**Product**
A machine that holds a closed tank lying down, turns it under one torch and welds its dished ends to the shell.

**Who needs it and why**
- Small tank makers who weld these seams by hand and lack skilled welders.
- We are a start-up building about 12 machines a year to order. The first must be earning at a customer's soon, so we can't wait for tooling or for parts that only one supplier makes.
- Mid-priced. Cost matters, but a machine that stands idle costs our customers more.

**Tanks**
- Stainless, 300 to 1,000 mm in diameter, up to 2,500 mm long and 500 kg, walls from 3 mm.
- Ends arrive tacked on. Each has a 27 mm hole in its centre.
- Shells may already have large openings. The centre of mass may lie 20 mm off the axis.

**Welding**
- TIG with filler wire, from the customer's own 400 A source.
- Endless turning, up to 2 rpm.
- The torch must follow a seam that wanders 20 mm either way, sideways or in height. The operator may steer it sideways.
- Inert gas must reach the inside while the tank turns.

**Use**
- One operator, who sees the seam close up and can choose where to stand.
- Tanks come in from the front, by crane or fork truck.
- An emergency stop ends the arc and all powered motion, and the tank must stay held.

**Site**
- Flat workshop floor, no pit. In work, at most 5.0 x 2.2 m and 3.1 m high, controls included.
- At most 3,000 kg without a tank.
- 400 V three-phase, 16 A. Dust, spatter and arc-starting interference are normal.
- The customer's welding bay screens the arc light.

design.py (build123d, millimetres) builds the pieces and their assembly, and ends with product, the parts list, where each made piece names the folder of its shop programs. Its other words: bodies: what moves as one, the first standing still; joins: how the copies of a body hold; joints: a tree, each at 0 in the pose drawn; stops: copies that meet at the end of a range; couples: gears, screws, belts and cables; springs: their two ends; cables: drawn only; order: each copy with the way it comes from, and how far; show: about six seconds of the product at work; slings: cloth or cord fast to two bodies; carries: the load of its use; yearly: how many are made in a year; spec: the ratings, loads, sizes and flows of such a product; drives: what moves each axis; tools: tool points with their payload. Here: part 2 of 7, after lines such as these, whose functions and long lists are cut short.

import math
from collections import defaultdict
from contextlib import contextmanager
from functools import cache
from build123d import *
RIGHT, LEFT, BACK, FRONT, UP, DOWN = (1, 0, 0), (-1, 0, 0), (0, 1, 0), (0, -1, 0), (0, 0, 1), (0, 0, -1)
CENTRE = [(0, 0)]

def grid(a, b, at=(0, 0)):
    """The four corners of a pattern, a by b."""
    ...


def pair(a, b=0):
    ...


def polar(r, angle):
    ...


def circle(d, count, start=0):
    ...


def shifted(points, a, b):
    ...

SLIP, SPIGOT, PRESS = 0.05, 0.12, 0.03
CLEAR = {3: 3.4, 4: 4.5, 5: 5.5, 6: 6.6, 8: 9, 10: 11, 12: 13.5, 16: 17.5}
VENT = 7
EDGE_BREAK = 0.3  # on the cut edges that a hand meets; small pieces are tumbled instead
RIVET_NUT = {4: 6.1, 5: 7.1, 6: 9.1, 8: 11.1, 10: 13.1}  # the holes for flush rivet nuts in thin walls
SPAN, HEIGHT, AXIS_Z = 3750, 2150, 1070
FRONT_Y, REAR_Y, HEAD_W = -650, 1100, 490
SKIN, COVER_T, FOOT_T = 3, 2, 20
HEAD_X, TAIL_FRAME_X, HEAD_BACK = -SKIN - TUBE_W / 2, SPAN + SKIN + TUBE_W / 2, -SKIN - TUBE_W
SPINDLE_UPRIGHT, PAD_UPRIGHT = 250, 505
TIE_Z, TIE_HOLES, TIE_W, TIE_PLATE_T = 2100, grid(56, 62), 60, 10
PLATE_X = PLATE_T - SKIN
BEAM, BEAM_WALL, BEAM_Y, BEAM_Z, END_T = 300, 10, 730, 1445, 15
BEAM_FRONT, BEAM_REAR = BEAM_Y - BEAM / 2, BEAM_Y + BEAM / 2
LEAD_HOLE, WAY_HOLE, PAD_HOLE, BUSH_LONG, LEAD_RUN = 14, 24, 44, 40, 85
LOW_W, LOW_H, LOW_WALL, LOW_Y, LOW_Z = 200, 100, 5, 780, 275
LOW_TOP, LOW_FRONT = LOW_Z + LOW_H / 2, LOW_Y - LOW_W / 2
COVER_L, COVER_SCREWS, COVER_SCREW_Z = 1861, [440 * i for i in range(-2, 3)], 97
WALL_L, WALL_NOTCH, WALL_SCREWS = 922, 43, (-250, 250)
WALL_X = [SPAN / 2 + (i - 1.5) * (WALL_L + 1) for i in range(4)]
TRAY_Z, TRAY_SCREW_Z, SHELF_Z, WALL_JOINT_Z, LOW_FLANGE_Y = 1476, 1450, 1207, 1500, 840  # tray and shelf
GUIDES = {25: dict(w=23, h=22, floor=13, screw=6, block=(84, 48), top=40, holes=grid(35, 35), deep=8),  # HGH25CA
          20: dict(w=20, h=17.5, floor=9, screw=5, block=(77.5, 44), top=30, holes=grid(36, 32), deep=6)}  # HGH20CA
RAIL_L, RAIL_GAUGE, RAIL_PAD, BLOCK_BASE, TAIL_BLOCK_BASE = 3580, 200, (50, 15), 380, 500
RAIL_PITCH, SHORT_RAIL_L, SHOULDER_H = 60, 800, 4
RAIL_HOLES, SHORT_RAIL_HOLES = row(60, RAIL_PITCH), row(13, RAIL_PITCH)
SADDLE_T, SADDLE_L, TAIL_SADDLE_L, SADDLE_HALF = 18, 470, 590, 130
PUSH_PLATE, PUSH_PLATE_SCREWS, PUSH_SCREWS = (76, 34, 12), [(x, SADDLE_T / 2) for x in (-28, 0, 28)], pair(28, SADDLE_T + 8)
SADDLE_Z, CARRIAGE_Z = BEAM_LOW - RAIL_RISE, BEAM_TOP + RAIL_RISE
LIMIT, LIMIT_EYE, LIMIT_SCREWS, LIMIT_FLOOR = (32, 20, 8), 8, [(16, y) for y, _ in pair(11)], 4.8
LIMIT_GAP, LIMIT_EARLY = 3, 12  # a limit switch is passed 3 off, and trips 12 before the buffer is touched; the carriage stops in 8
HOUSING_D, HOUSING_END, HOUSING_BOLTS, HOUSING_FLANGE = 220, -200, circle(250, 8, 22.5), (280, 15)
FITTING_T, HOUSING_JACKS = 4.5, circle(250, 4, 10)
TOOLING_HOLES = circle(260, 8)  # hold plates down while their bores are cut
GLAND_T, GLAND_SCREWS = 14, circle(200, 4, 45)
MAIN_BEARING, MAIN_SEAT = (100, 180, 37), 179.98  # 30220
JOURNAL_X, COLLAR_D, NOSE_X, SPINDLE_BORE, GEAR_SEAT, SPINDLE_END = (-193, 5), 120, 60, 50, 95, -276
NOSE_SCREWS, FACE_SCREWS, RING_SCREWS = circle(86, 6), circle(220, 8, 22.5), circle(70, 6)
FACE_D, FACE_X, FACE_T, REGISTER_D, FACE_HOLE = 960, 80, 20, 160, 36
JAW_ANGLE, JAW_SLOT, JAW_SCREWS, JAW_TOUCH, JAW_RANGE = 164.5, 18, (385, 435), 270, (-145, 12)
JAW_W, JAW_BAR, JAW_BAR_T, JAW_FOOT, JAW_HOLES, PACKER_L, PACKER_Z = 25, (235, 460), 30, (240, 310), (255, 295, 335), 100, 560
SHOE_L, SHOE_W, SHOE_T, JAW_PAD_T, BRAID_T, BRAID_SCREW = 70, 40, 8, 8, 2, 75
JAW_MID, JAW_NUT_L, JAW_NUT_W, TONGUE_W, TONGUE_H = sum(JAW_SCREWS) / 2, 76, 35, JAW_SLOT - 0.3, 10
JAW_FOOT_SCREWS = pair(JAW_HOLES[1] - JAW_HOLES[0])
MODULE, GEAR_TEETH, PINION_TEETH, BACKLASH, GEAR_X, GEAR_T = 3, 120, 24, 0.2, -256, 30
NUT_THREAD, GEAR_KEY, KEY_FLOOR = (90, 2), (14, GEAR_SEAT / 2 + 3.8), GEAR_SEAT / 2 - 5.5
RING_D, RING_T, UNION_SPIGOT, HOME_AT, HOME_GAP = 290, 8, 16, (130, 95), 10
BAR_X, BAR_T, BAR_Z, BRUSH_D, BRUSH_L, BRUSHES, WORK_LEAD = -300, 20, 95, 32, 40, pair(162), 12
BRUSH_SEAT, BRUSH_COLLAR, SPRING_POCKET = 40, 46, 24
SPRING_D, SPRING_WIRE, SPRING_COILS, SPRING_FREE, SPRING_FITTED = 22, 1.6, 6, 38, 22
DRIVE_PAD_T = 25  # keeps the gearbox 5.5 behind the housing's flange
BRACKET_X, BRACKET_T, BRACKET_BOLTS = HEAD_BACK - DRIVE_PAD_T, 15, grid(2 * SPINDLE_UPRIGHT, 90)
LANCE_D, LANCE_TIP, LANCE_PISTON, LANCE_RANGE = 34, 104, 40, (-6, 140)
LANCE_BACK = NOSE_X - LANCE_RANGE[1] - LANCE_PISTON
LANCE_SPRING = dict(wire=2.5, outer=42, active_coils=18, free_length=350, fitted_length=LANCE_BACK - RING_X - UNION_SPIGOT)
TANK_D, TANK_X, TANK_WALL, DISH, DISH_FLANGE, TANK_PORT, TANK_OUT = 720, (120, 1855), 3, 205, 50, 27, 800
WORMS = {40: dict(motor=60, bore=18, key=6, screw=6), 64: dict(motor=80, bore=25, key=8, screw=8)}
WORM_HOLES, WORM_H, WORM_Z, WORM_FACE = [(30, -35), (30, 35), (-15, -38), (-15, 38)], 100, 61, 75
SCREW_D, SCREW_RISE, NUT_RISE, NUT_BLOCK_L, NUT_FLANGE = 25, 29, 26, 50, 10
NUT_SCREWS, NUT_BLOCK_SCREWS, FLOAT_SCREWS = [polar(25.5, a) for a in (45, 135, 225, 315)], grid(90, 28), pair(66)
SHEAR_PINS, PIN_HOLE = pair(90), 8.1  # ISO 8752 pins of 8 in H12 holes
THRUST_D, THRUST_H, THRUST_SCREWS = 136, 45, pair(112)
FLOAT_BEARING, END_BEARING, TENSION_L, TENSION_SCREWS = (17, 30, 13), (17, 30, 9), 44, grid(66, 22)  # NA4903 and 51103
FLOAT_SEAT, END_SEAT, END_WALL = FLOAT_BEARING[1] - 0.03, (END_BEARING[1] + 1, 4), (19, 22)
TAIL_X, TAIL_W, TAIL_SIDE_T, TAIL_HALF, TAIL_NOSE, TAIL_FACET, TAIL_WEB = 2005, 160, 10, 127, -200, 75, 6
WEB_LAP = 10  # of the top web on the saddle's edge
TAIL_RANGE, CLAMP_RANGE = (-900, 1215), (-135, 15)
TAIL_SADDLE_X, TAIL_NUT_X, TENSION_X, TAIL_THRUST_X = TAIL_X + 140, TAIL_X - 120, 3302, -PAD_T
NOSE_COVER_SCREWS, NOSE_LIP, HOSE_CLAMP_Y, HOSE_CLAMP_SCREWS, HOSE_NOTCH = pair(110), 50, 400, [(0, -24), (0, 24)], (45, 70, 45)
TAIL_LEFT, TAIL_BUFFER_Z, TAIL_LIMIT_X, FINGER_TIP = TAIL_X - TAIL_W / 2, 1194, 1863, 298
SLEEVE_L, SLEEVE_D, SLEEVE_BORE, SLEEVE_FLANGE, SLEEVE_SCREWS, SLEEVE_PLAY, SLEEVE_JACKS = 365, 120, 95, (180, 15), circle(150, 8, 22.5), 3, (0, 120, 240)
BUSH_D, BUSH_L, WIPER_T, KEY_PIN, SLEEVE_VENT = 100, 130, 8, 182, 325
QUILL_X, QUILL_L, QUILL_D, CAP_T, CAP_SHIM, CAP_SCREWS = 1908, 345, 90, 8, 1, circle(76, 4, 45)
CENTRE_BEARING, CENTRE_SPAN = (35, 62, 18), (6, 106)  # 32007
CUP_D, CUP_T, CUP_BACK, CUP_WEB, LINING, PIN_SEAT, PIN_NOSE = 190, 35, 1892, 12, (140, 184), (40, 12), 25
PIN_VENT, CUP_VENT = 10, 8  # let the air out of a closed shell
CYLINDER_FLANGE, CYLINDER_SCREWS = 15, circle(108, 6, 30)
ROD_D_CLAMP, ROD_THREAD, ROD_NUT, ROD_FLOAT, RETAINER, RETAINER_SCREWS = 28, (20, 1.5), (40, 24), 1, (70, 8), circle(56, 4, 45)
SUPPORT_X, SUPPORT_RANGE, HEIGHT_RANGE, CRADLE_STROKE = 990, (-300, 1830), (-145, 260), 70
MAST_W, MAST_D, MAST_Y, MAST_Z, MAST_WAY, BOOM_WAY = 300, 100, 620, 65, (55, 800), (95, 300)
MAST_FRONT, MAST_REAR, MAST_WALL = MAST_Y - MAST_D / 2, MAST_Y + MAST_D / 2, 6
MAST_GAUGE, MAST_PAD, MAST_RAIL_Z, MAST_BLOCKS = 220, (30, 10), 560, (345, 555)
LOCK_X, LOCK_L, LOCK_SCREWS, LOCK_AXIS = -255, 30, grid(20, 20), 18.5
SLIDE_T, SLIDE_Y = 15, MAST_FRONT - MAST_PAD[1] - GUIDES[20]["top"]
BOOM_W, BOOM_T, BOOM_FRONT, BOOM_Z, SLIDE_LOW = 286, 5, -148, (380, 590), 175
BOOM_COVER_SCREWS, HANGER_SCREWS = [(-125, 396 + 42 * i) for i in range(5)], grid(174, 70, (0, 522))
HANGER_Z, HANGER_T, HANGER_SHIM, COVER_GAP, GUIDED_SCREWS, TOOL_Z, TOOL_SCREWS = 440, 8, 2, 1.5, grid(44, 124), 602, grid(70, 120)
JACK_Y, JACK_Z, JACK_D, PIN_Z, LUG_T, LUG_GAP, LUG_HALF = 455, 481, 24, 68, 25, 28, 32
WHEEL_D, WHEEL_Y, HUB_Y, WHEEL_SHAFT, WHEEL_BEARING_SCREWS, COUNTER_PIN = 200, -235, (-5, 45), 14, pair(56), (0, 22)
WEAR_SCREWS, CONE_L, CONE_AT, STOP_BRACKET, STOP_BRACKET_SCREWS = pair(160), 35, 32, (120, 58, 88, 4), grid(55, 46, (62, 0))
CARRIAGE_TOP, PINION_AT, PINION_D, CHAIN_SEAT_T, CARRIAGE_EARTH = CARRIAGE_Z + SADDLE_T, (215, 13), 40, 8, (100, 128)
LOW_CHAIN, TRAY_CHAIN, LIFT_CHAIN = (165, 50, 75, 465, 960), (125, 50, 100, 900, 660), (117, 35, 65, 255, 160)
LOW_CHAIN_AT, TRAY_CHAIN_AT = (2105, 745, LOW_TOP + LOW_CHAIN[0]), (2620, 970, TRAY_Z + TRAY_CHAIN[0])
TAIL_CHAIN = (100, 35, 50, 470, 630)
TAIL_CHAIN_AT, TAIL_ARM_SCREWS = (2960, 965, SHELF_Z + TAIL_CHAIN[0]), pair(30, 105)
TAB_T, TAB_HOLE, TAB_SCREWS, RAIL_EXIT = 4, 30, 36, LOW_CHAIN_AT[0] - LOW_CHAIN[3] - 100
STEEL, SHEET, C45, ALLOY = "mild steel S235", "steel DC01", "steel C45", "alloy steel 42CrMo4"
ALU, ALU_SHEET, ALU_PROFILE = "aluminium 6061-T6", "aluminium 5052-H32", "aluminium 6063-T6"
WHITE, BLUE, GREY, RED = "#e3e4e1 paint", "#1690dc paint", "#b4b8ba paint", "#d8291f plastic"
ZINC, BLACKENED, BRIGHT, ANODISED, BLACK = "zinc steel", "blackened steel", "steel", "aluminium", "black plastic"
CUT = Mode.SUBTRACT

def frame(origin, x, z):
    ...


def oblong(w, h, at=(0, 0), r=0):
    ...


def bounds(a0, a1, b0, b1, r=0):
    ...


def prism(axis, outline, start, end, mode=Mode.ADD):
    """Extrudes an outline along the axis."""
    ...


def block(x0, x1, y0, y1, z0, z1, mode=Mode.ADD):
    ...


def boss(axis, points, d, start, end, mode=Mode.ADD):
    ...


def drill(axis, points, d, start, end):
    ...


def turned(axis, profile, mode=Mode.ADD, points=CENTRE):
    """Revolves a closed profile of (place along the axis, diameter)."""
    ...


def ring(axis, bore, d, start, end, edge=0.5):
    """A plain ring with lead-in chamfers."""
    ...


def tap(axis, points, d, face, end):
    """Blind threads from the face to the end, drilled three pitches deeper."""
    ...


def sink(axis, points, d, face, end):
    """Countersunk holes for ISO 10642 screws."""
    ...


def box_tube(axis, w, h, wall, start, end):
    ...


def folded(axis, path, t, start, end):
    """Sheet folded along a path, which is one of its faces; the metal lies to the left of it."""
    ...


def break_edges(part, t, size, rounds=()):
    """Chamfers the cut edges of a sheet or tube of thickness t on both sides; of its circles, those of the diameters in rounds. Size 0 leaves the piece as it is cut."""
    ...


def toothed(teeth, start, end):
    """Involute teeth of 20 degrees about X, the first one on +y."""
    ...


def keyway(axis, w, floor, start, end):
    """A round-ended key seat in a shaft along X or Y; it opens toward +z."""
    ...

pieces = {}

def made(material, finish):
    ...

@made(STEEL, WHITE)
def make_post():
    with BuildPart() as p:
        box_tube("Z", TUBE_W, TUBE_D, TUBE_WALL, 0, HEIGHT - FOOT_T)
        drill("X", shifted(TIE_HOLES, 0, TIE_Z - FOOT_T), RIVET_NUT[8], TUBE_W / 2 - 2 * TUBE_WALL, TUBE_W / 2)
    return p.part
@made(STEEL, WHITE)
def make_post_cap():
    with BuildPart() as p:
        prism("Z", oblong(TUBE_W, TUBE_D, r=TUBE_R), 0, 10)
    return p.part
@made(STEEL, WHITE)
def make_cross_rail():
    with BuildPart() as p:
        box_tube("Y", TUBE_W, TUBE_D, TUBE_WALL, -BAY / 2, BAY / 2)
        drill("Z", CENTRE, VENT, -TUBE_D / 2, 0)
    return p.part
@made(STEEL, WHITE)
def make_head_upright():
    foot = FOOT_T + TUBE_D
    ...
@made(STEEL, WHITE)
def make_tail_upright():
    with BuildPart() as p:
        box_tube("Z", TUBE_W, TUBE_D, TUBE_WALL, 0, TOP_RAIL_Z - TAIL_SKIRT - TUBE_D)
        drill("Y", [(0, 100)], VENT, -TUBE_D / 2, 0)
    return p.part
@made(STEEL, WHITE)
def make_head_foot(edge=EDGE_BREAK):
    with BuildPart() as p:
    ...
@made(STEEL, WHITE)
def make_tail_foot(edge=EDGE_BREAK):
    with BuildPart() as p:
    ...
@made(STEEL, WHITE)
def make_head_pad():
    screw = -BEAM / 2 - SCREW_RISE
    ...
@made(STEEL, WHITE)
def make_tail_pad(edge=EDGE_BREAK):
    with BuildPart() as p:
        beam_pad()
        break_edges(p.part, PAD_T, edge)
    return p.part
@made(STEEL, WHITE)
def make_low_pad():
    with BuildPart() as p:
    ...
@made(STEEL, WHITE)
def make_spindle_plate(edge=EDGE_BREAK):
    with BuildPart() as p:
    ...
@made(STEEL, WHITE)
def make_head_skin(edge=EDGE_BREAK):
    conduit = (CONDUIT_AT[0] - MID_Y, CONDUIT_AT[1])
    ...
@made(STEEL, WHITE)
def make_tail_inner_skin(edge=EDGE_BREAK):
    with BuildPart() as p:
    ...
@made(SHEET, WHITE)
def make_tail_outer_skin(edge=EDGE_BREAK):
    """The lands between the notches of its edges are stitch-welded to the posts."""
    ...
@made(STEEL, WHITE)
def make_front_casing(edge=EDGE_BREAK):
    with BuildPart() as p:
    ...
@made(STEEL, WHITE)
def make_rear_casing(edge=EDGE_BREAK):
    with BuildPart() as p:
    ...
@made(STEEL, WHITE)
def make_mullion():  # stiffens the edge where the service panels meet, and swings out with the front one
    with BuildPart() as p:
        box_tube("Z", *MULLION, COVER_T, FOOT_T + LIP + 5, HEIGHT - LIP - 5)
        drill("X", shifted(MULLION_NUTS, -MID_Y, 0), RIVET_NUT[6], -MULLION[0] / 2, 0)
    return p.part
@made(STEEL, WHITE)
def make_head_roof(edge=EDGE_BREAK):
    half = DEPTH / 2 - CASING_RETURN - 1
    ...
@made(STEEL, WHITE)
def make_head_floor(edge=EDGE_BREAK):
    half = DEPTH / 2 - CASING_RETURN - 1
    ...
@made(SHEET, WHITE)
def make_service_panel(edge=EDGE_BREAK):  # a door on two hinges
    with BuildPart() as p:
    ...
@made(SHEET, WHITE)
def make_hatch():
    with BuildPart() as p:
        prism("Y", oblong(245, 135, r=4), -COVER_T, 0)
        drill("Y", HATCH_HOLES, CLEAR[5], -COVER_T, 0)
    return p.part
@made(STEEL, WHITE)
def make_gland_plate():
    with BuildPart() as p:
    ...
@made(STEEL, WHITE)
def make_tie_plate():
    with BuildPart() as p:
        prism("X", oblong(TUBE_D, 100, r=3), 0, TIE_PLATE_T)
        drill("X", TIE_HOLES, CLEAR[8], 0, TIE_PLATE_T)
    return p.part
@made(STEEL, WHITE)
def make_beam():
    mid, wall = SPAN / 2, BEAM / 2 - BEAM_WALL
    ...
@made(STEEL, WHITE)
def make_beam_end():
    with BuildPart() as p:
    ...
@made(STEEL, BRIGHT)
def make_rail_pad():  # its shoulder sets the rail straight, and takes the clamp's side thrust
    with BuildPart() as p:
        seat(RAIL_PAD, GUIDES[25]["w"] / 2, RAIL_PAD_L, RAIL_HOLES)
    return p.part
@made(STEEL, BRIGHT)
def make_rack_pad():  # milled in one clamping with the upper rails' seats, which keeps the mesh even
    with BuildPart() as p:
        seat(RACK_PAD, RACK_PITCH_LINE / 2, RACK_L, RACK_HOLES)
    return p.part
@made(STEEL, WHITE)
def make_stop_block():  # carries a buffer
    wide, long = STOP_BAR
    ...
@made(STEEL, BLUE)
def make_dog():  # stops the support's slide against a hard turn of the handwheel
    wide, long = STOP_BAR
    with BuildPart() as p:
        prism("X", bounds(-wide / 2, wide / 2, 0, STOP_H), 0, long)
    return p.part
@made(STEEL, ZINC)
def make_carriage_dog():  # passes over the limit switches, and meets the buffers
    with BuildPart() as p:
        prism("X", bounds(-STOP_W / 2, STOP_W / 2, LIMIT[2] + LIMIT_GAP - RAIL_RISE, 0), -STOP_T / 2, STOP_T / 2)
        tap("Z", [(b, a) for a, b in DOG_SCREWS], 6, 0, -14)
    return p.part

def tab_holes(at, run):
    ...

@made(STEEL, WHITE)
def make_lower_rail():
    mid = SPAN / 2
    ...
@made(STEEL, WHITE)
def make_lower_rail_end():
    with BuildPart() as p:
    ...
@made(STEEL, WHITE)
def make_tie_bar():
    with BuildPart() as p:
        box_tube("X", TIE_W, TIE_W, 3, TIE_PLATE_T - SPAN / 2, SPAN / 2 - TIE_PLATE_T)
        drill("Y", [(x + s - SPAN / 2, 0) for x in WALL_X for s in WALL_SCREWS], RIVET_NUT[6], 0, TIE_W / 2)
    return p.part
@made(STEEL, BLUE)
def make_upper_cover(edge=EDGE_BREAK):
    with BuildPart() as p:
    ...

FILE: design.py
@made(STEEL, BLUE)
def make_lower_cover(edge=EDGE_BREAK):
    with BuildPart() as p:
        folded("X", [(-38, -223), (-38, -186), (0, -131), (0, -78)], SKIN, -COVER_L / 2, COVER_L / 2)
        drill("Y", [(x, -COVER_SCREW_Z) for x in COVER_SCREWS], CLEAR[6], -SKIN, 0)
        break_edges(p.part, SKIN, edge)
    return p.part


def wall_notches(y0, y1, z0, z1):
    for s in (-1, 1):
        block(s * (WALL_L / 2 - WALL_NOTCH), s * WALL_L / 2, y0, y1, z0, z1, CUT)


@made(SHEET, BLUE)
def make_upper_wall(edge=EDGE_BREAK):
    """Hooks over the tie bar; its foot is the tray of the carriage's chain."""
    top, tray, beam = HEIGHT - COVER_T - TRAY_Z, 0, BEAM_REAR - REAR_Y
    with BuildPart() as p:
        folded("X", [(-TIE_W - 1, top - 36), (-TIE_W - 1, top), (0, top), (0, tray), (beam, tray), (beam, tray - 42)], COVER_T, -WALL_L / 2, WALL_L / 2)
        wall_notches(-TIE_W - 5, 5, top - 5, top + 5)
        wall_notches(-TIE_W - 5, -TIE_W + 5, top - 40, top)
        drill("Y", [(x, top - TIE_W / 2) for x in WALL_SCREWS], CLEAR[6], 0, COVER_T)
        drill("Y", [(x, TRAY_SCREW_Z - TRAY_Z) for x in WALL_SCREWS], CLEAR[6], beam, beam + COVER_T)
        drill("Y", [(x, WALL_JOINT_Z - TRAY_Z) for x in WALL_SCREWS], RIVET_NUT[6], 0, COVER_T)
        drill("Z", shifted(tab_holes(TRAY_CHAIN_AT, TRAY_CHAIN[3]), -WALL_X[1], -REAR_Y), CLEAR[8], -COVER_T, 0)
        break_edges(p.part, COVER_T, edge)
    return p.part


@made(SHEET, BLUE)
def make_lower_wall(edge=EDGE_BREAK):
    """Behind the lower cover it folds back as the shelf of the tailstock's chain, and up to the upper wall."""
    shelf, rear, joint_z = SHELF_Z - COVER_T - LOW_TOP, REAR_Y + 2 * COVER_T - BEAM_REAR, WALL_JOINT_Z - LOW_TOP
    with BuildPart() as p:
        folded("X", [(-65, 14), (-65, 0), (COVER_T, 0), (COVER_T, shelf), (rear, shelf), (rear, joint_z + 15)], COVER_T, -WALL_L / 2, WALL_L / 2)
        wall_notches(-70, -15, 0, 15)
        for x, _ in pair(WALL_L / 2):
            prism("Y", oblong(360, 180, (x, shelf + 140), 15), rear - COVER_T, rear, CUT)  # to reach the chain
        drill("Y", [(x, joint_z) for x in WALL_SCREWS], CLEAR[6], rear - COVER_T, rear)
        drill("Z", shifted(tab_holes(TAIL_CHAIN_AT, TAIL_CHAIN[3]), -WALL_X[2], -BEAM_REAR), CLEAR[8], shelf, shelf + COVER_T)
        drill("Z", [(x, LOW_FLANGE_Y - BEAM_REAR) for x in WALL_SCREWS], CLEAR[5], 0, COVER_T)
        break_edges(p.part, COVER_T, edge)
    return p.part


@made(STEEL, ZINC)
def make_buffer_bracket():
    foot, leg, high, t = STOP_BRACKET
    with BuildPart() as p:
        folded("Z", [(foot, 0), (0, 0), (0, -leg)], t, -high / 2, high / 2)
        drill("Y", STOP_BRACKET_SCREWS, CLEAR[8], -t, 0)
        drill("X", [(-CONE_AT, z) for _, z in STOP_BRACKET_SCREWS[:2]], CLEAR[8], 0, t)
    return p.part


@made(STEEL, ZINC)
def make_bracket_web():
    foot, leg, _, t = STOP_BRACKET
    with BuildPart() as p:
        prism("Z", [(0, 0, 10), (foot, 0), (foot, -t), (t, -leg), (0, -leg)], -t / 2, t / 2)
    return p.part


# ---------------------------------------------------------------- spindle
def dish(r):
    """How far the dished end falls back at radius r, and its slope there."""
    root = math.sqrt(1 - (2 * r / TANK_D) ** 2)
    return DISH * (1 - root), DISH * r / (TANK_D / 2) ** 2 / root


HOUSING_SEAT = -SKIN - FITTING_T
HOUSING_BACK = HOUSING_SEAT - HOUSING_FLANGE[1]


@made(C45, BLACKENED)
def make_bearing_housing():
    d, bore, rim = HOUSING_D - SPIGOT, MAIN_SEAT, HOUSING_FLANGE[0]
    front, rear = JOURNAL_X[1] - MAIN_BEARING[2], JOURNAL_X[0] + MAIN_BEARING[2]
    with BuildPart() as p:
        turned("X", [(HOUSING_END, bore + 2), (HOUSING_END, d - 2), (HOUSING_END + 1, d), (HOUSING_BACK, d), (HOUSING_BACK, rim), (HOUSING_SEAT, rim), (HOUSING_SEAT, d), (PLATE_X - 1, d), (PLATE_X, d - 2),
                     (PLATE_X, bore + 2), (PLATE_X - 1, bore), (front, bore), (front, 166), (rear, 166), (rear, bore), (HOUSING_END + 1, bore)])
        drill("X", HOUSING_BOLTS, CLEAR[12], HOUSING_BACK, HOUSING_SEAT)
        drill("X", HOUSING_JACKS, 10, HOUSING_BACK, HOUSING_SEAT)
        tap("X", GLAND_SCREWS, 8, PLATE_X, PLATE_X - 14)
        tap("X", GLAND_SCREWS, 8, HOUSING_END, HOUSING_END + 14)
    return p.part


@made(STEEL, BRIGHT)
def make_fitting_ring():  # four jack screws tilt the housing until a test bar runs parallel to the rails; this ring is then ground to the gap
    with BuildPart() as p:
        boss("X", CENTRE, HOUSING_FLANGE[0], 0, FITTING_T)
        drill("X", CENTRE, HOUSING_D + 1, 0, FITTING_T)
        drill("X", HOUSING_BOLTS, CLEAR[12], 0, FITTING_T)
        drill("X", HOUSING_JACKS, CLEAR[10], 0, FITTING_T)
    return p.part


@made(C45, BLACKENED)
def make_bearing_gland():
    d = MAIN_BEARING[1] - 2 * SLIP
    with BuildPart() as p:
        turned("X", [(-14.5, 168), (-14.5, d - 2), (-13.5, d), (0, d), (0, 218), (GLAND_T - 1, 218), (GLAND_T, 216), (GLAND_T, 152), (GLAND_T - 1, 150), (2, 150), (2, 130), (-3, 130), (-3, 168)])
        drill("X", GLAND_SCREWS, CLEAR[8], 0, GLAND_T)
    return p.part


@made(ALLOY, BRIGHT)
def make_spindle():
    (rear, front), d, seat = JOURNAL_X, MAIN_BEARING[0] + 0.02, GEAR_SEAT - SLIP
    with BuildPart() as p:
        turned("X", [(SPINDLE_END, SPINDLE_BORE), (SPINDLE_END, 87), (SPINDLE_END + 1.5, NUT_THREAD[0]), (GEAR_X + 4, NUT_THREAD[0]), (GEAR_X + 4, seat - 1), (GEAR_X + 4.5, seat), (rear + 2, seat),
                     (rear + 2, d - 2), (rear + 3, d), (front, d), (front, COLLAR_D), (NOSE_X - 1, COLLAR_D), (NOSE_X, COLLAR_D - 2), (NOSE_X, SPINDLE_BORE - 2),
                     (SPINDLE_END + 12, SPINDLE_BORE - 2), (SPINDLE_END + 12, SPINDLE_BORE)])
        keyway("X", GEAR_KEY[0], KEY_FLOOR, GEAR_X - 6, GEAR_X + GEAR_T + 6)
        tap("X", NOSE_SCREWS, 12, NOSE_X, NOSE_X - 24)
        tap("X", RING_SCREWS, 8, SPINDLE_END, SPINDLE_END + 18)
    return p.part


@made(C45, BLACKENED)
def make_spindle_spacer():
    with BuildPart() as p:
        ring("X", GEAR_SEAT + SLIP, COLLAR_D, 0, JOURNAL_X[0] - GEAR_X - GEAR_T)
    return p.part


@made(ALLOY, BRIGHT)
def make_spindle_gear():
    with BuildPart() as p:
        toothed(GEAR_TEETH, 0, GEAR_T)
        drill("X", CENTRE, GEAR_SEAT, 0, GEAR_T)
        prism("X", bounds(-GEAR_KEY[0] / 2, GEAR_KEY[0] / 2, 0, GEAR_KEY[1]), 0, GEAR_T, CUT)
        drill("X", [HOME_AT], 8, 0, GEAR_T)
        drill("X", TOOLING_HOLES, CLEAR[6], 0, GEAR_T)
    return p.part


def worm_height(size):
    return WORM_H * size / 40


@made(ALLOY, BRIGHT)
def make_spindle_pinion():
    face, d = BRACKET_X - GEAR_X, WORMS[64]["bore"] - 0.02
    end = face + worm_height(64) - 1
    with BuildPart() as p:
        toothed(PINION_TEETH, -2, GEAR_T + 2)
        turned("X", [(GEAR_T + 2, 0), (GEAR_T + 2, 36), (face, 36), (face, d), (end - 1, d), (end, d - 2), (end, 0)])
        keyway("X", 8, 8.5, face + 50, face + 110)
        tap("X", CENTRE, 8, end, end - 18)
    return p.part


@made("copper", "copper")
def make_current_ring():  # bolted to the spindle's bright end face, so that no weld current crosses the gear's seat or a bearing
    with BuildPart() as p:
        boss("X", CENTRE, RING_D, 0, RING_T)
        drill("X", CENTRE, SPINDLE_BORE + 0.5, 0, RING_T)
        drill("X", RING_SCREWS, CLEAR[8], 0, RING_T)
    return p.part


@made("phenolic laminate", "#6b3f22 plastic")
def make_brush_bar():
    with BuildPart() as p:
        prism("X", oblong(2 * SPINDLE_UPRIGHT + 50, 60), -BAR_T, 0)
        drill("X", pair(2 * SPINDLE_UPRIGHT), CLEAR[8], -BAR_T, 0)
        drill("X", BRUSHES, BRUSH_SEAT, -BAR_T, 0)
        drill("X", [(HOME_AT[0], 0)], 12, -BAR_T, 0)
        drill("X", pair(30), 6, -BAR_T, 0)
    return p.part


@made(STEEL, ZINC)
def make_bar_spacer():
    with BuildPart() as p:
        boss("X", CENTRE, 20, 0, HEAD_BACK - BAR_X)
        drill("X", CENTRE, 12, 0, HEAD_BACK - BAR_X)
    return p.part


@made("brass C360", "brass")
def make_brush_holder():
    d, bore, lead = BRUSH_SEAT + 2 * PRESS, BRUSH_D + 0.2, WORK_LEAD + 1
    with BuildPart() as p:
        turned("X", [(-50, lead), (-50, d - 2), (-49, d), (0, d), (0, BRUSH_COLLAR), (12, BRUSH_COLLAR), (12, bore + 1), (11.5, bore),
                     (-30, bore), (-30, SPRING_POCKET), (-46, SPRING_POCKET), (-46, lead)])
    return p.part


@made("spring steel", BRIGHT)
def make_brush_spring():
    with BuildPart() as p:
        boss("Z", CENTRE, SPRING_D, 0, SPRING_FITTED)
        drill("Z", CENTRE, SPRING_D - 2 * SPRING_WIRE, 0, SPRING_FITTED)
    return p.part


@made("acetal (POM)", BLACK)
def make_purge_lance():  # slides in the spindle's bore, and follows the tank's head wherever the jaws seat it
    piston, front = SPINDLE_BORE - 2.2, LANCE_BACK + LANCE_PISTON
    with BuildPart() as p:
        turned("X", [(LANCE_BACK, 0), (LANCE_BACK, piston - 2), (LANCE_BACK + 1, piston), (front, piston), (front, LANCE_D), (LANCE_TIP - 1, LANCE_D), (LANCE_TIP, LANCE_D - 2), (LANCE_TIP, 0)])
        drill("X", CENTRE, 19, LANCE_BACK, LANCE_TIP)
    return p.part


@made("stainless steel 304", "stainless steel")
def make_lance_spring():
    with BuildPart() as p:
        boss("Z", CENTRE, LANCE_SPRING["outer"], 0, LANCE_SPRING["fitted_length"])
        drill("Z", CENTRE, LANCE_SPRING["outer"] - 2 * LANCE_SPRING["wire"], 0, LANCE_SPRING["fitted_length"])
    return p.part


@made(STEEL, ZINC)
def make_union_stay():
    with BuildPart() as p:
        prism("X", bounds(-35, 35, -35, BAR_Z + 15, 6), -4, 0)
        drill("X", pair(30, BAR_Z), CLEAR[6], -4, 0)
        prism("X", oblong(46.4, 46.4, r=3), -4, 0, CUT)
    return p.part


@made(STEEL, WHITE)
def make_drive_pad():
    with BuildPart() as p:
        prism("X", bounds(-30, 30, -115, 80), 0, DRIVE_PAD_T)
        drill("X", [(0, z) for _, z in BRACKET_BOLTS[:2]], 12, 0, DRIVE_PAD_T)
    return p.part


@made(STEEL, WHITE)
def make_jack_block():
    with BuildPart() as p:
        block(-30, 0, -20, 20, 0, 20)
        drill("Z", [(-10, 0)], 10, 0, 20)
    return p.part


pieces["Sleeve jack block"] = {**pieces["Jack block"], "finish": BLUE}


def worm_holes(size):
    return [(a * size / 40, b * size / 40) for a, b in WORM_HOLES]


@made(STEEL, GREY)
def make_drive_bracket():  # its slots let the backlash be set
    with BuildPart() as p:
        prism("X", oblong(2 * SPINDLE_UPRIGHT + 70, 160, r=8), -BRACKET_T, 0)
        drill("X", CENTRE, 44, -BRACKET_T, 0)
        drill("X", [(-a, -b) for a, b in worm_holes(64)], 8, -BRACKET_T, 0)
        for at in BRACKET_BOLTS:
            prism("X", oblong(CLEAR[12], 20, at, CLEAR[12] / 2), -BRACKET_T, 0, CUT)
    return p.part


@made(C45, BLACKENED)
def make_adapter_flange():
    nose, bore, d = NOSE_X - FACE_X, COLLAR_D + SLIP, REGISTER_D - SPIGOT
    with BuildPart() as p:
        turned("X", [(nose - 12, bore + 2), (nose - 12, 258), (nose - 11, 260), (0, 260), (0, d), (9, d), (10, d - 2), (10, LANCE_D + 0.2), (nose, LANCE_D + 0.2), (nose, bore), (nose - 11, bore)])
        drill("X", NOSE_SCREWS, CLEAR[12], nose, 10)
        drill("X", FACE_SCREWS, 16, nose - 12, 0)
    return p.part


@made(STEEL, "#6f97ab zinc steel")
def make_faceplate(edge=EDGE_BREAK):
    inner, outer = JAW_MID + JAW_RANGE[0] - JAW_NUT_L / 2, JAW_MID + JAW_RANGE[1] + JAW_NUT_L / 2
    with BuildPart() as p:
        with BuildSketch(Plane.YZ):
            Circle(FACE_D / 2)
            Circle(REGISTER_D / 2, mode=CUT)
            with PolarLocations((inner + outer) / 2, 3, JAW_ANGLE):
                Rectangle(outer - inner, JAW_SLOT, mode=CUT)
        extrude(amount=FACE_T)
        sink("X", FACE_SCREWS, 16, FACE_T, 0)
        drill("X", TOOLING_HOLES + circle(400, 3, JAW_ANGLE), CLEAR[6], 0, FACE_T)
        drill("X", circle(530, 3, JAW_ANGLE + 46) + circle(530, 3, JAW_ANGLE - 46), FACE_HOLE, 0, FACE_T)
        break_edges(p.part, FACE_T, edge, (FACE_D, FACE_HOLE, REGISTER_D, CLEAR[6]))
    return p.part


JAW_SLOPE = math.degrees(math.atan(dish(JAW_TOUCH)[1]))
SHOE_SEAT = -BRAID_T - JAW_PAD_T - SHOE_T


def on_slope(along, out):
    """A point (x, radius) from where a jaw touches the dished end: along its slope, and toward the tank."""
    (c, s), x = polar(1, JAW_SLOPE), TANK_X[0] - FACE_X - FACE_T + dish(JAW_TOUCH)[0]
    return x + along * s + out * c, JAW_TOUCH + along * c - out * s


def jaw_top(r):
    x, at = on_slope(0, SHOE_SEAT)
    return x + (r - at) * dish(JAW_TOUCH)[1], r


@made(C45, ZINC)
def make_jaw_bar():
    """Slides on the faceplate. Turned end for end, it carries the jaw out to the knuckle of a 1000 tank."""
    with BuildPart() as p:
        block(0, JAW_BAR_T, *JAW_BAR, -JAW_W / 2, JAW_W / 2)
        drill("X", [(r, 0) for r in JAW_SCREWS], CLEAR[12], 0, JAW_BAR_T)
        drill("X", [(r, 0) for r in JAW_HOLES], CLEAR[10], 0, JAW_BAR_T)
        drill("X", [(r, 0) for r in JAW_HOLES], 17, 0, 11)
    return p.part


@made(STEEL, ZINC)
def make_jaw():
    """Its top is parallel to the dished end where the pad meets it."""
    inner, outer = JAW_FOOT
    with BuildPart() as p:
        prism("Z", [(JAW_BAR_T, inner), jaw_top(inner), jaw_top(outer), (JAW_BAR_T, outer)], -JAW_W / 2, JAW_W / 2)
        tap("X", [(r, 0) for r in JAW_HOLES[:2]], 10, JAW_BAR_T, JAW_BAR_T + 13)
        tap("Y", [(BRAID_SCREW, 0)], 6, outer, outer - 12)
    return p.part


@made(STEEL, ZINC)
def make_jaw_shoe():
    with BuildPart() as p:
        prism("X", oblong(SHOE_L, SHOE_W, r=3), 0, SHOE_T)
    return p.part


@made("rubber NBR", "black rubber")
def make_jaw_pad():
    """Gives 2 mm, and so spreads the jaw's 3.7 kN over the whole shoe."""
    with BuildPart() as p:
        prism("X", oblong(SHOE_L, SHOE_W, r=3), 0, JAW_PAD_T)
    return p.part


@made(STEEL, ZINC)
def make_jaw_packer():  # goes between bar and jaw, and brings the seam of a small or shallow head under the torch
    with BuildPart() as p:
        prism("X", oblong(JAW_FOOT[1] - JAW_FOOT[0], JAW_W), 0, PACKER_L)
        drill("X", JAW_FOOT_SCREWS, CLEAR[10], 0, PACKER_L)
    return p.part


@made(STEEL, ZINC)
def make_jaw_nut():  # its tongue runs in the faceplate's slot
    with BuildPart() as p:
        prism("X", oblong(JAW_NUT_L, JAW_NUT_W), -15, 0)
        prism("X", oblong(JAW_NUT_L, TONGUE_W), 0, TONGUE_H)
        drill("X", [(r - JAW_MID, 0) for r in JAW_SCREWS], 12, -15, TONGUE_H)
    return p.part


# ---------------------------------------------------------------- ball screw mountings, shared by lift and tailstock
@made(ALU, ANODISED)
def make_thrust_housing():
    with BuildPart() as p:
        turned("Z", [(0, 38), (0, THRUST_D - 2), (1, THRUST_D), (THRUST_H - 2, THRUST_D), (THRUST_H, THRUST_D - 4), (THRUST_H, 48), (THRUST_H - 0.5, 47), (5, 47), (5, 38)])
        drill("Z", THRUST_SCREWS, CLEAR[10], 0, THRUST_H)
        drill("Z", THRUST_SCREWS, 17, THRUST_H - 12, THRUST_H)
        tap("Z", WORM_HOLES, 6, THRUST_H, THRUST_H - 14)
    return p.part


@made(C45, BLACKENED)
def make_thrust_ring():
    with BuildPart() as p:
        ring("Z", 39, 47 - 2 * SLIP, 0, 12)
    return p.part

@made(C45, BLACKENED)
def make_nut_block():  # its wings pass over the limit switches, and meet the buffers
    wing = SCREW_RISE - LIMIT[2] - LIMIT_GAP
    side = [(60, -NUT_RISE), (60, wing), (34, wing, 11), (26, NUT_RISE)]
    with BuildPart() as p:
        prism("Z", side + [(-a, *b) for a, *b in side[::-1]], -NUT_BLOCK_L / 2, NUT_BLOCK_L / 2)
        drill("Z", CENTRE, 40 + SLIP, -NUT_BLOCK_L / 2, NUT_BLOCK_L / 2)
        tap("Z", NUT_SCREWS, 6, NUT_BLOCK_L / 2, NUT_BLOCK_L / 2 - 13)
        tap("Y", NUT_BLOCK_SCREWS, 8, -NUT_RISE, 18 - NUT_RISE)
        drill("Y", SHEAR_PINS, PIN_HOLE, -NUT_RISE, NUT_RISE)
    return p.part


@made(ALU, ANODISED)
def make_floating_block():  # the rollers of its bearing let the lift's screw grow
    with BuildPart() as p:
        prism("Z", bounds(-44, 44, -24, SCREW_RISE), -10, 10)
        drill("Z", CENTRE, FLOAT_SEAT, -10, 10)
        drill("Y", FLOAT_SCREWS, CLEAR[6], -24, SCREW_RISE)
        drill("Y", FLOAT_SCREWS, 11, -24, -15)
    return p.part


@made(C45, BLACKENED)
def make_tension_block():  # a thrust bearing on its far side keeps the tailstock's screw stretched, so that it can't buckle
    half = TENSION_L / 2
    with BuildPart() as p:
        prism("Z", bounds(-44, 44, -24, SCREW_RISE), -half, half)
        drill("Z", CENTRE, END_WALL[0], -half, half)
        drill("Z", CENTRE, FLOAT_SEAT, half - END_WALL[1], half)
        drill("Z", CENTRE, END_SEAT[0], -half, END_SEAT[1] - half)
        drill("Y", TENSION_SCREWS, CLEAR[10], -24, SCREW_RISE)
        drill("Y", TENSION_SCREWS, 17, -24, -11)
    return p.part


# ---------------------------------------------------------------- tailstock
def block_screws(base):
    return [p for at in grid(base, RAIL_GAUGE) for p in shifted(GUIDES[25]["holes"], *at)]


def saddle(outline, base=BLOCK_BASE):
    """A plate on four guide blocks; the face that they meet is milled flat."""
    prism("Z", outline, 0, SADDLE_T)
    drill("Z", block_screws(base), CLEAR[6], 0, SADDLE_T)


TAIL_TAB = TAIL_CHAIN_AT[0] - TAIL_CHAIN[4] - TAB_HOLE


@made(STEEL, BLUE)
def make_tail_saddle():
    notch, wide, deep = HOSE_NOTCH
    with BuildPart() as p:
        saddle(oblong(TAIL_SADDLE_L, 2 * SADDLE_HALF, r=5), TAIL_BLOCK_BASE)
        prism("Z", oblong(wide, 2 * deep, (notch, SADDLE_HALF), 12), 0, SADDLE_T, CUT)
        drill("Z", [(TAIL_NUT_X - TAIL_SADDLE_X + b, a) for a, b in NUT_BLOCK_SCREWS], CLEAR[8], 0, SADDLE_T)
        drill("Z", [(TAIL_NUT_X - TAIL_SADDLE_X + b, a) for a, b in SHEAR_PINS], PIN_HOLE, 0, SADDLE_T)
        drill("Z", shifted(TAIL_ARM_SCREWS, TAIL_TAB - TAIL_SADDLE_X, 0), 6, 0, SADDLE_T)
        tap("Z", shifted(LIMIT_SCREWS, TAIL_LIMIT_X - TAIL_SADDLE_X, 0), 3, 0, 7)
        for way in (1, -1):
            tap("Y", shifted(PUSH_PLATE_SCREWS, way * TAIL_BLOCK_BASE / 2, 0), 8, -way * SADDLE_HALF, -way * (SADDLE_HALF - 20))
    return p.part


@made(C45, BLACKENED)
def make_block_shoulder():  # on the saddle's edge; its two push screws hand the clamp's side thrust to a guide block without play
    length, h, t = PUSH_PLATE
    with BuildPart() as p:
        prism("Y", bounds(-length / 2, length / 2, 0, h), -t, 0)
        drill("Y", PUSH_PLATE_SCREWS, CLEAR[8], -t, 0)
        drill("Y", PUSH_SCREWS, 8, -t, 0)
    return p.part


@made(STEEL, ZINC)
def make_tail_chain_arm():
    y, top = TAIL_CHAIN_AT[1] - BEAM_Y, SHELF_Z + 2 * TAIL_CHAIN[0] - TAIL_CHAIN[1] - SADDLE_Z + SADDLE_T
    with BuildPart() as p:
        folded("X", [(y + 35, top), (y - 50, top), (y - 50, 0), (90, 0)], TAB_T, -25, 25)
        drill("Z", TAIL_ARM_SCREWS, CLEAR[6], -TAB_T, 0)
        drill("Z", [(0, y + s) for s, _ in pair(TAB_SCREWS)], CLEAR[8], top - TAB_T, top)
    return p.part


TAIL_TOP = SADDLE_Z - SADDLE_T - AXIS_Z
TAIL_KNEE, TAIL_HEEL = (600, -TAIL_HALF), (860, 60)


def tail_side():
    nose, flat = TAIL_NOSE + TAIL_FACET, TAIL_HALF - TAIL_FACET
    prism("X", [(TAIL_NOSE, -flat), (nose, -TAIL_HALF), TAIL_KNEE, TAIL_HEEL, (TAIL_HEEL[0], TAIL_TOP), (595, TAIL_TOP), (570, TAIL_HALF), (nose, TAIL_HALF), (TAIL_NOSE, flat)], 0, TAIL_SIDE_T)
    prism("X", oblong(16, 22, (BEAM_Y, TAIL_TOP), 6), 0, TAIL_SIDE_T, CUT)  # for a switch lead
    drill("X", CENTRE, SLEEVE_D + 2 * SLEEVE_PLAY, 0, TAIL_SIDE_T)


@made(STEEL, BLUE)
def make_tail_side(edge=EDGE_BREAK):
    with BuildPart() as p:
        tail_side()
        drill("X", shifted(HOSE_CLAMP_SCREWS, HOSE_CLAMP_Y, 0), 6, 0, TAIL_SIDE_T)
        break_edges(p.part, TAIL_SIDE_T, edge)
    return p.part


@made(STEEL, BLUE)
def make_tail_flange_side(edge=EDGE_BREAK):
    with BuildPart() as p:
        tail_side()
        drill("X", SLEEVE_SCREWS, 8, 0, TAIL_SIDE_T)
        drill("X", [(BEAM_Y, TAIL_BUFFER_Z - AXIS_Z)], 6, 0, TAIL_SIDE_T)
        break_edges(p.part, TAIL_SIDE_T, edge)
    return p.part


TAIL_INSIDE = TAIL_W / 2 - TAIL_SIDE_T


def web_lip(side):
    """The corner and the tip of the lip that a web turns down under a facet of the nose cover; side is 1 above and -1 below."""
    corner, (along, down) = TAIL_NOSE + TAIL_FACET + SKIN * math.tan(math.radians(22.5)), polar(NOSE_LIP, 45)
    return (corner, 0), (corner - along, -side * down)


def nose_facet(side):
    """The outside of that facet where its screws stand, about the quill's axis."""
    along, down = polar(NOSE_LIP / 2, 45)
    return frame((0, TAIL_NOSE + TAIL_FACET - along, side * (TAIL_HALF - down)), RIGHT, (0, -1, side))


def nose_holes(side, d, z=0):
    with Locations(Pos(0, 0, -z) * nose_facet(side)), Locations(*NOSE_COVER_SCREWS):
        Cylinder(d / 2, 2 * (SKIN + TAIL_WEB + 1), mode=CUT)


@made(STEEL, BLUE)
def make_tail_top_web():  # its rear end turns up and is welded to the saddle's front edge, and so hands it the clamp's thrust
    rear, top = BEAM_Y - SADDLE_HALF - TAIL_WEB, TAIL_TOP + WEB_LAP - TAIL_HALF + SKIN
    with BuildPart() as p:
        folded("X", [(rear, top), (rear, 0), *web_lip(1)], TAIL_WEB, -TAIL_INSIDE, TAIL_INSIDE)
        nose_holes(1, 5, TAIL_HALF - SKIN)
    return p.part


@made(STEEL, BLUE)
def make_tail_bottom_web():
    with BuildPart() as p:
        folded("X", [*web_lip(-1)[::-1], (TAIL_KNEE[0] - 2, 0), (TAIL_HEEL[0] - 2, TAIL_HEEL[1] + TAIL_HALF)], TAIL_WEB, -TAIL_INSIDE, TAIL_INSIDE)
        nose_holes(-1, 5, SKIN - TAIL_HALF)
    return p.part


@made(STEEL, BLUE)
def make_nose_cover():
    nose, flat = TAIL_NOSE + TAIL_FACET, TAIL_HALF - TAIL_FACET
    with BuildPart() as p:
        folded("X", [(-90, TAIL_HALF), (nose, TAIL_HALF), (TAIL_NOSE, flat), (TAIL_NOSE, -flat), (nose, -TAIL_HALF), (-90, -TAIL_HALF)], SKIN, 0.3 - TAIL_INSIDE, TAIL_INSIDE - 0.3)
        for side in (1, -1):
            nose_holes(side, CLEAR[5])
    return p.part


@made(STEEL, BLUE)
def make_tail_gusset():
    with BuildPart() as p:
        prism("Y", [(0, 0), (0, -110), (20, -110), (340, -15), (340, 0)], -5, 5)
    return p.part


@made(STEEL, BLUE)
def make_quill_sleeve():  # three jack screws shift it onto the spindle's axis before its flange is bolted tight
    (rim, t), bore_end = SLEEVE_FLANGE, WIPER_T + BUSH_L
    with BuildPart() as p:
        turned("X", [(-t, BUSH_D + 2), (-t, rim - 2), (1 - t, rim), (0, rim), (0, SLEEVE_D), (SLEEVE_L, SLEEVE_D), (SLEEVE_L, SLEEVE_BORE), (bore_end, SLEEVE_BORE), (bore_end, BUSH_D), (1 - t, BUSH_D)])
        drill("X", SLEEVE_SCREWS, 8 + 2 * SLEEVE_PLAY, -t, 0)
        drill("Z", [(KEY_PIN, 0)], 12, 0, SLEEVE_D / 2)
        drill("Z", [(SLEEVE_VENT, 0)], VENT, -SLEEVE_D / 2, 0)  # the room behind the quill breathes and drains here
        tap("X", CYLINDER_SCREWS, 6, SLEEVE_L, SLEEVE_L - 17)
    return p.part


@made(C45, BLACKENED)
def make_rod_nut():  # floats in the quill, so that the cylinder's rod takes no side load
    d, length = ROD_NUT
    with BuildPart() as p:
        turned("X", [(-length, 0), (-length, d - 2), (1 - length, d), (-1, d), (0, d - 2), (0, 0)])
        drill("X", CENTRE, ROD_THREAD[0], -length, 0)  # M20 x 1.5, the rod end of ISO 4395
        drill("X", pair(30), 4.5, -length, 0)
    return p.part


@made(STEEL, BLACKENED)
def make_rod_retainer():
    d, t = RETAINER
    with BuildPart() as p:
        boss("X", CENTRE, d, 0, t)
        drill("X", CENTRE, ROD_D_CLAMP + 2 * ROD_FLOAT, 0, t)
        drill("X", RETAINER_SCREWS, CLEAR[6], 0, t)
    return p.part


@made("phosphor bronze", "bronze")
def make_quill_bush():  # its bore closes by the 0.1 that it is pressed in with
    with BuildPart() as p:
        ring("X", QUILL_D + 0.2, BUSH_D + 0.1, 0, BUSH_L, 1)
    return p.part


KEY_PIN_X = TAIL_LEFT + KEY_PIN


@made(C45, "chrome")
def make_quill():
    bore, pin, pocket, floor = CENTRE_BEARING[1], KEY_PIN_X - QUILL_X, ROD_NUT[0] + 2 * ROD_FLOAT, QUILL_L - ROD_NUT[1] - SLIP
    with BuildPart() as p:
        turned("X", [(0, bore + 1), (0, QUILL_D - 2), (1, QUILL_D), (QUILL_L - 2, QUILL_D), (QUILL_L, QUILL_D - 4), (QUILL_L, pocket), (floor, pocket), (floor, 0), (CENTRE_SPAN[1] + 5, 0), (CENTRE_SPAN[1] + 5, 50),
                     (CENTRE_SPAN[1], 50), (CENTRE_SPAN[1], bore), (0.5, bore)])
        tap("X", CAP_SCREWS, 5, 0, 11)
        tap("X", RETAINER_SCREWS, 6, QUILL_L, QUILL_L - 14)
        keyway("X", 12.2, QUILL_D / 2 - 5, pin - CLAMP_RANGE[1] - 8, pin - CLAMP_RANGE[0] + 8)
    return p.part


@made(C45, BLACKENED)
def make_quill_cap():
    d, spigot = CENTRE_BEARING[1] - SLIP, CENTRE_SPAN[0] + CAP_SHIM
    with BuildPart() as p:
        turned("X", [(-CAP_T, 48), (-CAP_T, 86), (1 - CAP_T, 88), (0, 88), (0, d), (spigot - 0.5, d), (spigot, d - 1), (spigot, 55), (2, 55), (2, 38), (-1, 38), (-1, 47), (0.5 - CAP_T, 47)])
        drill("X", CAP_SCREWS, CLEAR[5], -CAP_T, 0)
    return p.part


@made("stainless steel 304", "stainless steel")
def make_cap_shim():  # picked from a set of 0.6 to 1.6, to give the two bearings 0.03 of end play
    with BuildPart() as p:
        boss("X", CENTRE, 88, -CAP_SHIM, 0)
        drill("X", CENTRE, CENTRE_BEARING[1] + 1, -CAP_SHIM, 0)
        drill("X", CAP_SCREWS, CLEAR[5], -CAP_SHIM, 0)
    return p.part


@made(ALLOY, BRIGHT)
def make_centre_shaft():
    (front, rear), d, w, nose = CENTRE_SPAN, CENTRE_BEARING[0] + 0.02, CENTRE_BEARING[2], CUP_BACK - 6 - QUILL_X
    with BuildPart() as p:
        turned("X", [(nose, 0), (nose, d - 2), (nose + 1, d), (front + w, d), (front + w, 41), (rear - w, 41), (rear - w, d), (rear - 1, d), (rear, d - 2), (rear, 0)])
        tap("X", CENTRE, 8, nose, nose + 16)
    return p.part


@made(C45, BLACKENED)
def make_cup():
    bore, (pin, deep), rim = CENTRE_BEARING[0] + SLIP, PIN_SEAT, -CUP_T - 3
    with BuildPart() as p:
        turned("X", [(rim, LINING[1]), (rim, CUP_D - 2 * EDGE_BREAK), (rim + EDGE_BREAK, CUP_D), (-24, CUP_D), (-10, 126), (0, 70), (0, bore), (-6, bore), (-6, CLEAR[8]), (-CUP_WEB, CLEAR[8]), (-CUP_WEB, 20),
                     (deep - CUP_T, 20), (deep - CUP_T, pin), (-CUP_T, pin), (-CUP_T, LINING[1])])
        drill("Z", [(-CUP_WEB - 5, 0)], CUP_VENT, -CUP_D / 2, CUP_D / 2)
    return p.part


@made("phenolic laminate", "#6b3f22 plastic")
def make_cup_lining():  # a hard, slippery cone that beds on the dished end, and keeps weld current out of the cup's bearings
    (bore, d), touch = (LINING[0], LINING[1] - 2 * SLIP), sum(LINING) / 4
    fall, slope = dish(touch)
    face = lambda size: (TANK_X[1] - CUP_BACK + CUP_T - fall - slope * (size / 2 - touch), size)
    with BuildPart() as p:
        turned("X", [(0, bore), face(bore), face(d), (0, d)])
    return p.part


@made("phenolic laminate", "#6b3f22 plastic")
def make_centre_pin():  # finds the centre hole of the tank's head from 9 mm off, and then carries that end by form
    (foot, deep), d = PIN_SEAT, TANK_PORT - 0.4
    with BuildPart() as p:
        turned("X", [(deep, 0), (deep, foot - 2), (deep - 1, foot + 2 * PRESS), (0, foot + 2 * PRESS), (0, d), (-8, d), (-8 - PIN_NOSE, 8), (-8 - PIN_NOSE, 0)])
        drill("X", CENTRE, PIN_VENT, -20, deep)
        drill("Z", [(-14, 0)], CUP_VENT, -d / 2, d / 2)  # opens the bore to the inside of the tank
    return p.part


# ---------------------------------------------------------------- work support
MAST_TOP = SADDLE_Z - SADDLE_T
LOW_CHAIN_SEAT = LOW_TOP + 2 * LOW_CHAIN[0] - LOW_CHAIN[1]
LOW_CHAIN_TAB = LOW_CHAIN_AT[0] - LOW_CHAIN[4] - TAB_HOLE - SUPPORT_X


@made(STEEL, BLUE)
def make_support_saddle(edge=EDGE_BREAK):
    half, front, tab, rail = SADDLE_L / 2, MAST_FRONT - 8 - BEAM_Y, LOCK_X - LOCK_L / 2 - 5, -RAIL_GAUGE / 2
    with BuildPart() as p:
        saddle([(-half, front, 8), (half, front, 8), (half, SADDLE_HALF, 8), (-half, SADDLE_HALF, 8), (-half, rail + 25, 4), (tab, rail + 25, 5), (tab, rail - 25, 5), (-half, rail - 25, 4)])
        drill("Z", shifted(LOCK_SCREWS, LOCK_X, rail), CLEAR[6], 0, SADDLE_T)
        break_edges(p.part, SADDLE_T, edge)
    return p.part


@made(STEEL, BLUE)
def make_support_finger():  # reaches under the tailstock's saddle: it trips a limit switch there, and meets a buffer 40 mm later
    top, low, edge = -LIMIT[2] - LIMIT_GAP, TAIL_BUFFER_Z - MAST_TOP - 14, SADDLE_L / 2 - 10
    with BuildPart() as p:
        prism("Y", [(edge - 85, 0), (edge - 55, low), (FINGER_TIP, low), (FINGER_TIP, top), (edge, top, 5), (edge, 0)], -10, 10)
    return p.part


@made(STEEL, BLUE)
def make_support_column(edge=EDGE_BREAK):
    with BuildPart() as p:
        box_tube("Z", MAST_W, MAST_D, MAST_WALL, 0, MAST_TOP - MAST_Z)
        drill("Y", shifted(WEAR_SCREWS, 0, LOW_Z - MAST_Z), 6, 0, MAST_D / 2)
        drill("Y", shifted([MAST_WAY], 0, -MAST_Z), WAY_HOLE, 0, MAST_D / 2)
        drill("X", [(0, MAST_WAY[1] - MAST_Z)], WAY_HOLE, 0, MAST_W / 2)
        break_edges(p.part, MAST_WALL, edge)
    return p.part


@made(STEEL, BLUE)
def make_support_gusset():
    with BuildPart() as p:
        prism("X", [(0, 0), (0, -260), (20, -260), (190, -20), (190, 0)], -5, 5)
    return p.part


@made(STEEL, BLUE)
def make_support_rail_pad():
    with BuildPart() as p:
        prism("X", bounds(-MAST_PAD[0] / 2, MAST_PAD[0] / 2, 0, MAST_PAD[1]), -SHORT_RAIL_L / 2, SHORT_RAIL_L / 2)
        drill("Z", SHORT_RAIL_HOLES, 5, 0, MAST_PAD[1])
    return p.part


@made(STEEL, BLUE)
def make_support_foot():
    with BuildPart() as p:
        prism("Y", oblong(MAST_W - 30, 85, r=6), -25, 0)
    return p.part


def lug(hole):
    root = MAST_FRONT - 25 - JACK_Y
    prism("X", [(-28, -LUG_HALF, 20), (30, -LUG_HALF), (root, 2), (root, LUG_HALF), (-28, LUG_HALF, 20)], 0, LUG_T)
    drill("X", CENTRE, hole, 0, LUG_T)


@made(STEEL, BLUE)
def make_plain_lug():
    with BuildPart() as p:
        lug(16.2)
    return p.part


@made(STEEL, BLUE)
def make_tapped_lug():
    with BuildPart() as p:
        lug(16)
    return p.part


@made(STEEL, BLUE)
def make_chain_shelf():
    with BuildPart() as p:
        prism("Z", bounds(-30, 20, MAST_REAR - LOW_CHAIN_AT[1], 40), -CHAIN_SEAT_T, 0)
        drill("Z", [(0, y) for y, _ in pair(TAB_SCREWS)], 8, -CHAIN_SEAT_T, 0)
    return p.part


@made("acetal (POM)", BLACK)
def make_wear_pad():  # skimmed to suit the gap that the welded frames leave
    with BuildPart() as p:
        prism("Y", oblong(220, 60, r=6), 0, LOW_FRONT - MAST_REAR - 0.2)
        sink("Y", WEAR_SCREWS, 6, LOW_FRONT - MAST_REAR - 0.2, 0)
    return p.part


def slide_screws(gauge, heights):
    return [(x + b, z + a) for x, _ in pair(gauge) for z in heights for a, b in GUIDES[20]["holes"]]


@made(STEEL, BLUE)
def make_support_slide(edge=EDGE_BREAK):
    low, half, notch = SLIDE_LOW - BOOM_Z[0], LUG_GAP / 2 + LUG_T + 5, PIN_Z + LUG_HALF - HEIGHT_RANGE[0] - BOOM_Z[0]
    with BuildPart() as p:
        prism("Y", bounds(-BOOM_W / 2, BOOM_W / 2, low, BOOM_Z[1] - BOOM_Z[0], 4), -SLIDE_T, 0)
        prism("Y", bounds(-half, half, low - 10, notch, 4), -SLIDE_T, 0, CUT)  # lands on the lugs
        drill("Y", shifted(slide_screws(MAST_GAUGE, MAST_BLOCKS), 0, -BOOM_Z[0]), CLEAR[5], -SLIDE_T, 0)
        break_edges(p.part, SLIDE_T, edge)
    return p.part


BOOM_H, BOOM_INSIDE = BOOM_Z[1] - BOOM_Z[0], BOOM_W / 2 - BOOM_T


@made(STEEL, BLUE)
def make_support_arm(edge=EDGE_BREAK):
    with BuildPart() as p:
        folded("Y", [(BOOM_W / 2, 0), (BOOM_W / 2, BOOM_H), (-BOOM_W / 2, BOOM_H), (-BOOM_W / 2, 0)], BOOM_T, BOOM_FRONT, SLIDE_Y - SLIDE_T)
        prism("Z", oblong(122, 246, r=4), BOOM_H - BOOM_T, BOOM_H, CUT)
        drill("Z", [(0, JACK_Y)], 34, BOOM_H - BOOM_T, BOOM_H)
        drill("Z", [BOOM_WAY], WAY_HOLE, BOOM_H - BOOM_T, BOOM_H)
        drill("X", shifted(BOOM_COVER_SCREWS, 0, -BOOM_Z[0]), 5, -BOOM_W / 2, BOOM_W / 2)
        drill("X", shifted(HANGER_SCREWS, 0, -BOOM_Z[0]), CLEAR[8], -BOOM_W / 2, BOOM_W / 2)
        break_edges(p.part, BOOM_T, edge)
    return p.part


@made(STEEL, BLUE)
def make_jack_shelf():
    with BuildPart() as p:
        prism("Z", bounds(-BOOM_INSIDE, BOOM_INSIDE, -70, SLIDE_Y - SLIDE_T - JACK_Y), 0, SLIDE_T)
        drill("Z", CENTRE, 34, 0, SLIDE_T)
        drill("Z", WORM_HOLES, 6, 0, SLIDE_T)
    return p.part


@made(STEEL, ZINC)
def make_cylinder_hanger():
    half = BOOM_INSIDE - HANGER_SHIM
    with BuildPart() as p:
        folded("Y", [(-half, 132), (-half, -HANGER_T), (half, -HANGER_T), (half, 132)], HANGER_T, -105, 105)
        drill("X", shifted(HANGER_SCREWS, 0, -HANGER_Z), 8, -half, half)
        drill("Z", GUIDED_SCREWS, CLEAR[8], -HANGER_T, 0)
    return p.part


@made(SHEET, ZINC)
def make_hanger_shim():  # picked from a set of 1 to 3, to fill the gap that folding and paint leave
    with BuildPart() as p:
        prism("X", oblong(204, 94, (0, HANGER_SCREWS[0][1] + 35), 4), -HANGER_SHIM / 2, HANGER_SHIM / 2)
        drill("X", HANGER_SCREWS, CLEAR[8], -HANGER_SHIM / 2, HANGER_SHIM / 2)
    return p.part


@made("rubber EPDM", "black rubber")
def make_cover_strip():  # takes up the play between the arm and its cover
    with BuildPart() as p:
        prism("X", oblong(20, 190, (BOOM_COVER_SCREWS[0][0], BOOM_COVER_SCREWS[2][1])), -COVER_GAP / 2, COVER_GAP / 2)
        drill("X", BOOM_COVER_SCREWS, CLEAR[5], -COVER_GAP / 2, COVER_GAP / 2)
    return p.part


WHEEL_AT = (-40, JACK_Z - WORM_Z)


@made(SHEET, BLUE)
def make_arm_cover(edge=EDGE_BREAK):
    half, wheel = BOOM_W / 2 + COVER_GAP + COVER_T, (WHEEL_AT[0], WHEEL_AT[1] - BOOM_Z[0])
    with BuildPart() as p:
        folded("Z", [(-half, -112), (-half, BOOM_FRONT - 4), (half, BOOM_FRONT - 4), (half, -112)], COVER_T, 0, BOOM_H)
        drill("X", shifted(BOOM_COVER_SCREWS, 0, -BOOM_Z[0]), CLEAR[5], -half, half)
        drill("Y", [wheel], 18, BOOM_FRONT - 4, BOOM_FRONT)
        drill("Y", shifted([COUNTER_PIN], *wheel), 7, BOOM_FRONT - 4, BOOM_FRONT)
        drill("Y", shifted(WHEEL_BEARING_SCREWS, *wheel), CLEAR[5], BOOM_FRONT - 4, BOOM_FRONT)
        drill("Y", pair(130, BOOM_H - 32), 7, BOOM_FRONT - 4, BOOM_FRONT)
        break_edges(p.part, COVER_T, edge)
    return p.part


WHEEL_SHAFT_Y = (WHEEL_Y + HUB_Y[0], BOOM_FRONT + 12, JACK_Y - WORM_FACE + 4, JACK_Y - WORM_FACE + 29)


@made(C45, BRIGHT)
def make_wheel_shaft():
    (tip, front, rear, end), d = WHEEL_SHAFT_Y, WHEEL_SHAFT - 0.03
    with BuildPart() as p:
        turned("Y", [(tip, 0), (tip, d - 1), (tip + 0.5, d), (front, d), (front, 20), (rear, 20), (rear, d), (end - 0.5, d), (end, d - 1), (end, 0)])
        keyway("Y", 5, 4, tip + 14, tip + 30)
        keyway("Y", 5, 4, end - 20, end - 4)
        tap("Y", CENTRE, 5, tip, tip + 10.5)
    return p.part
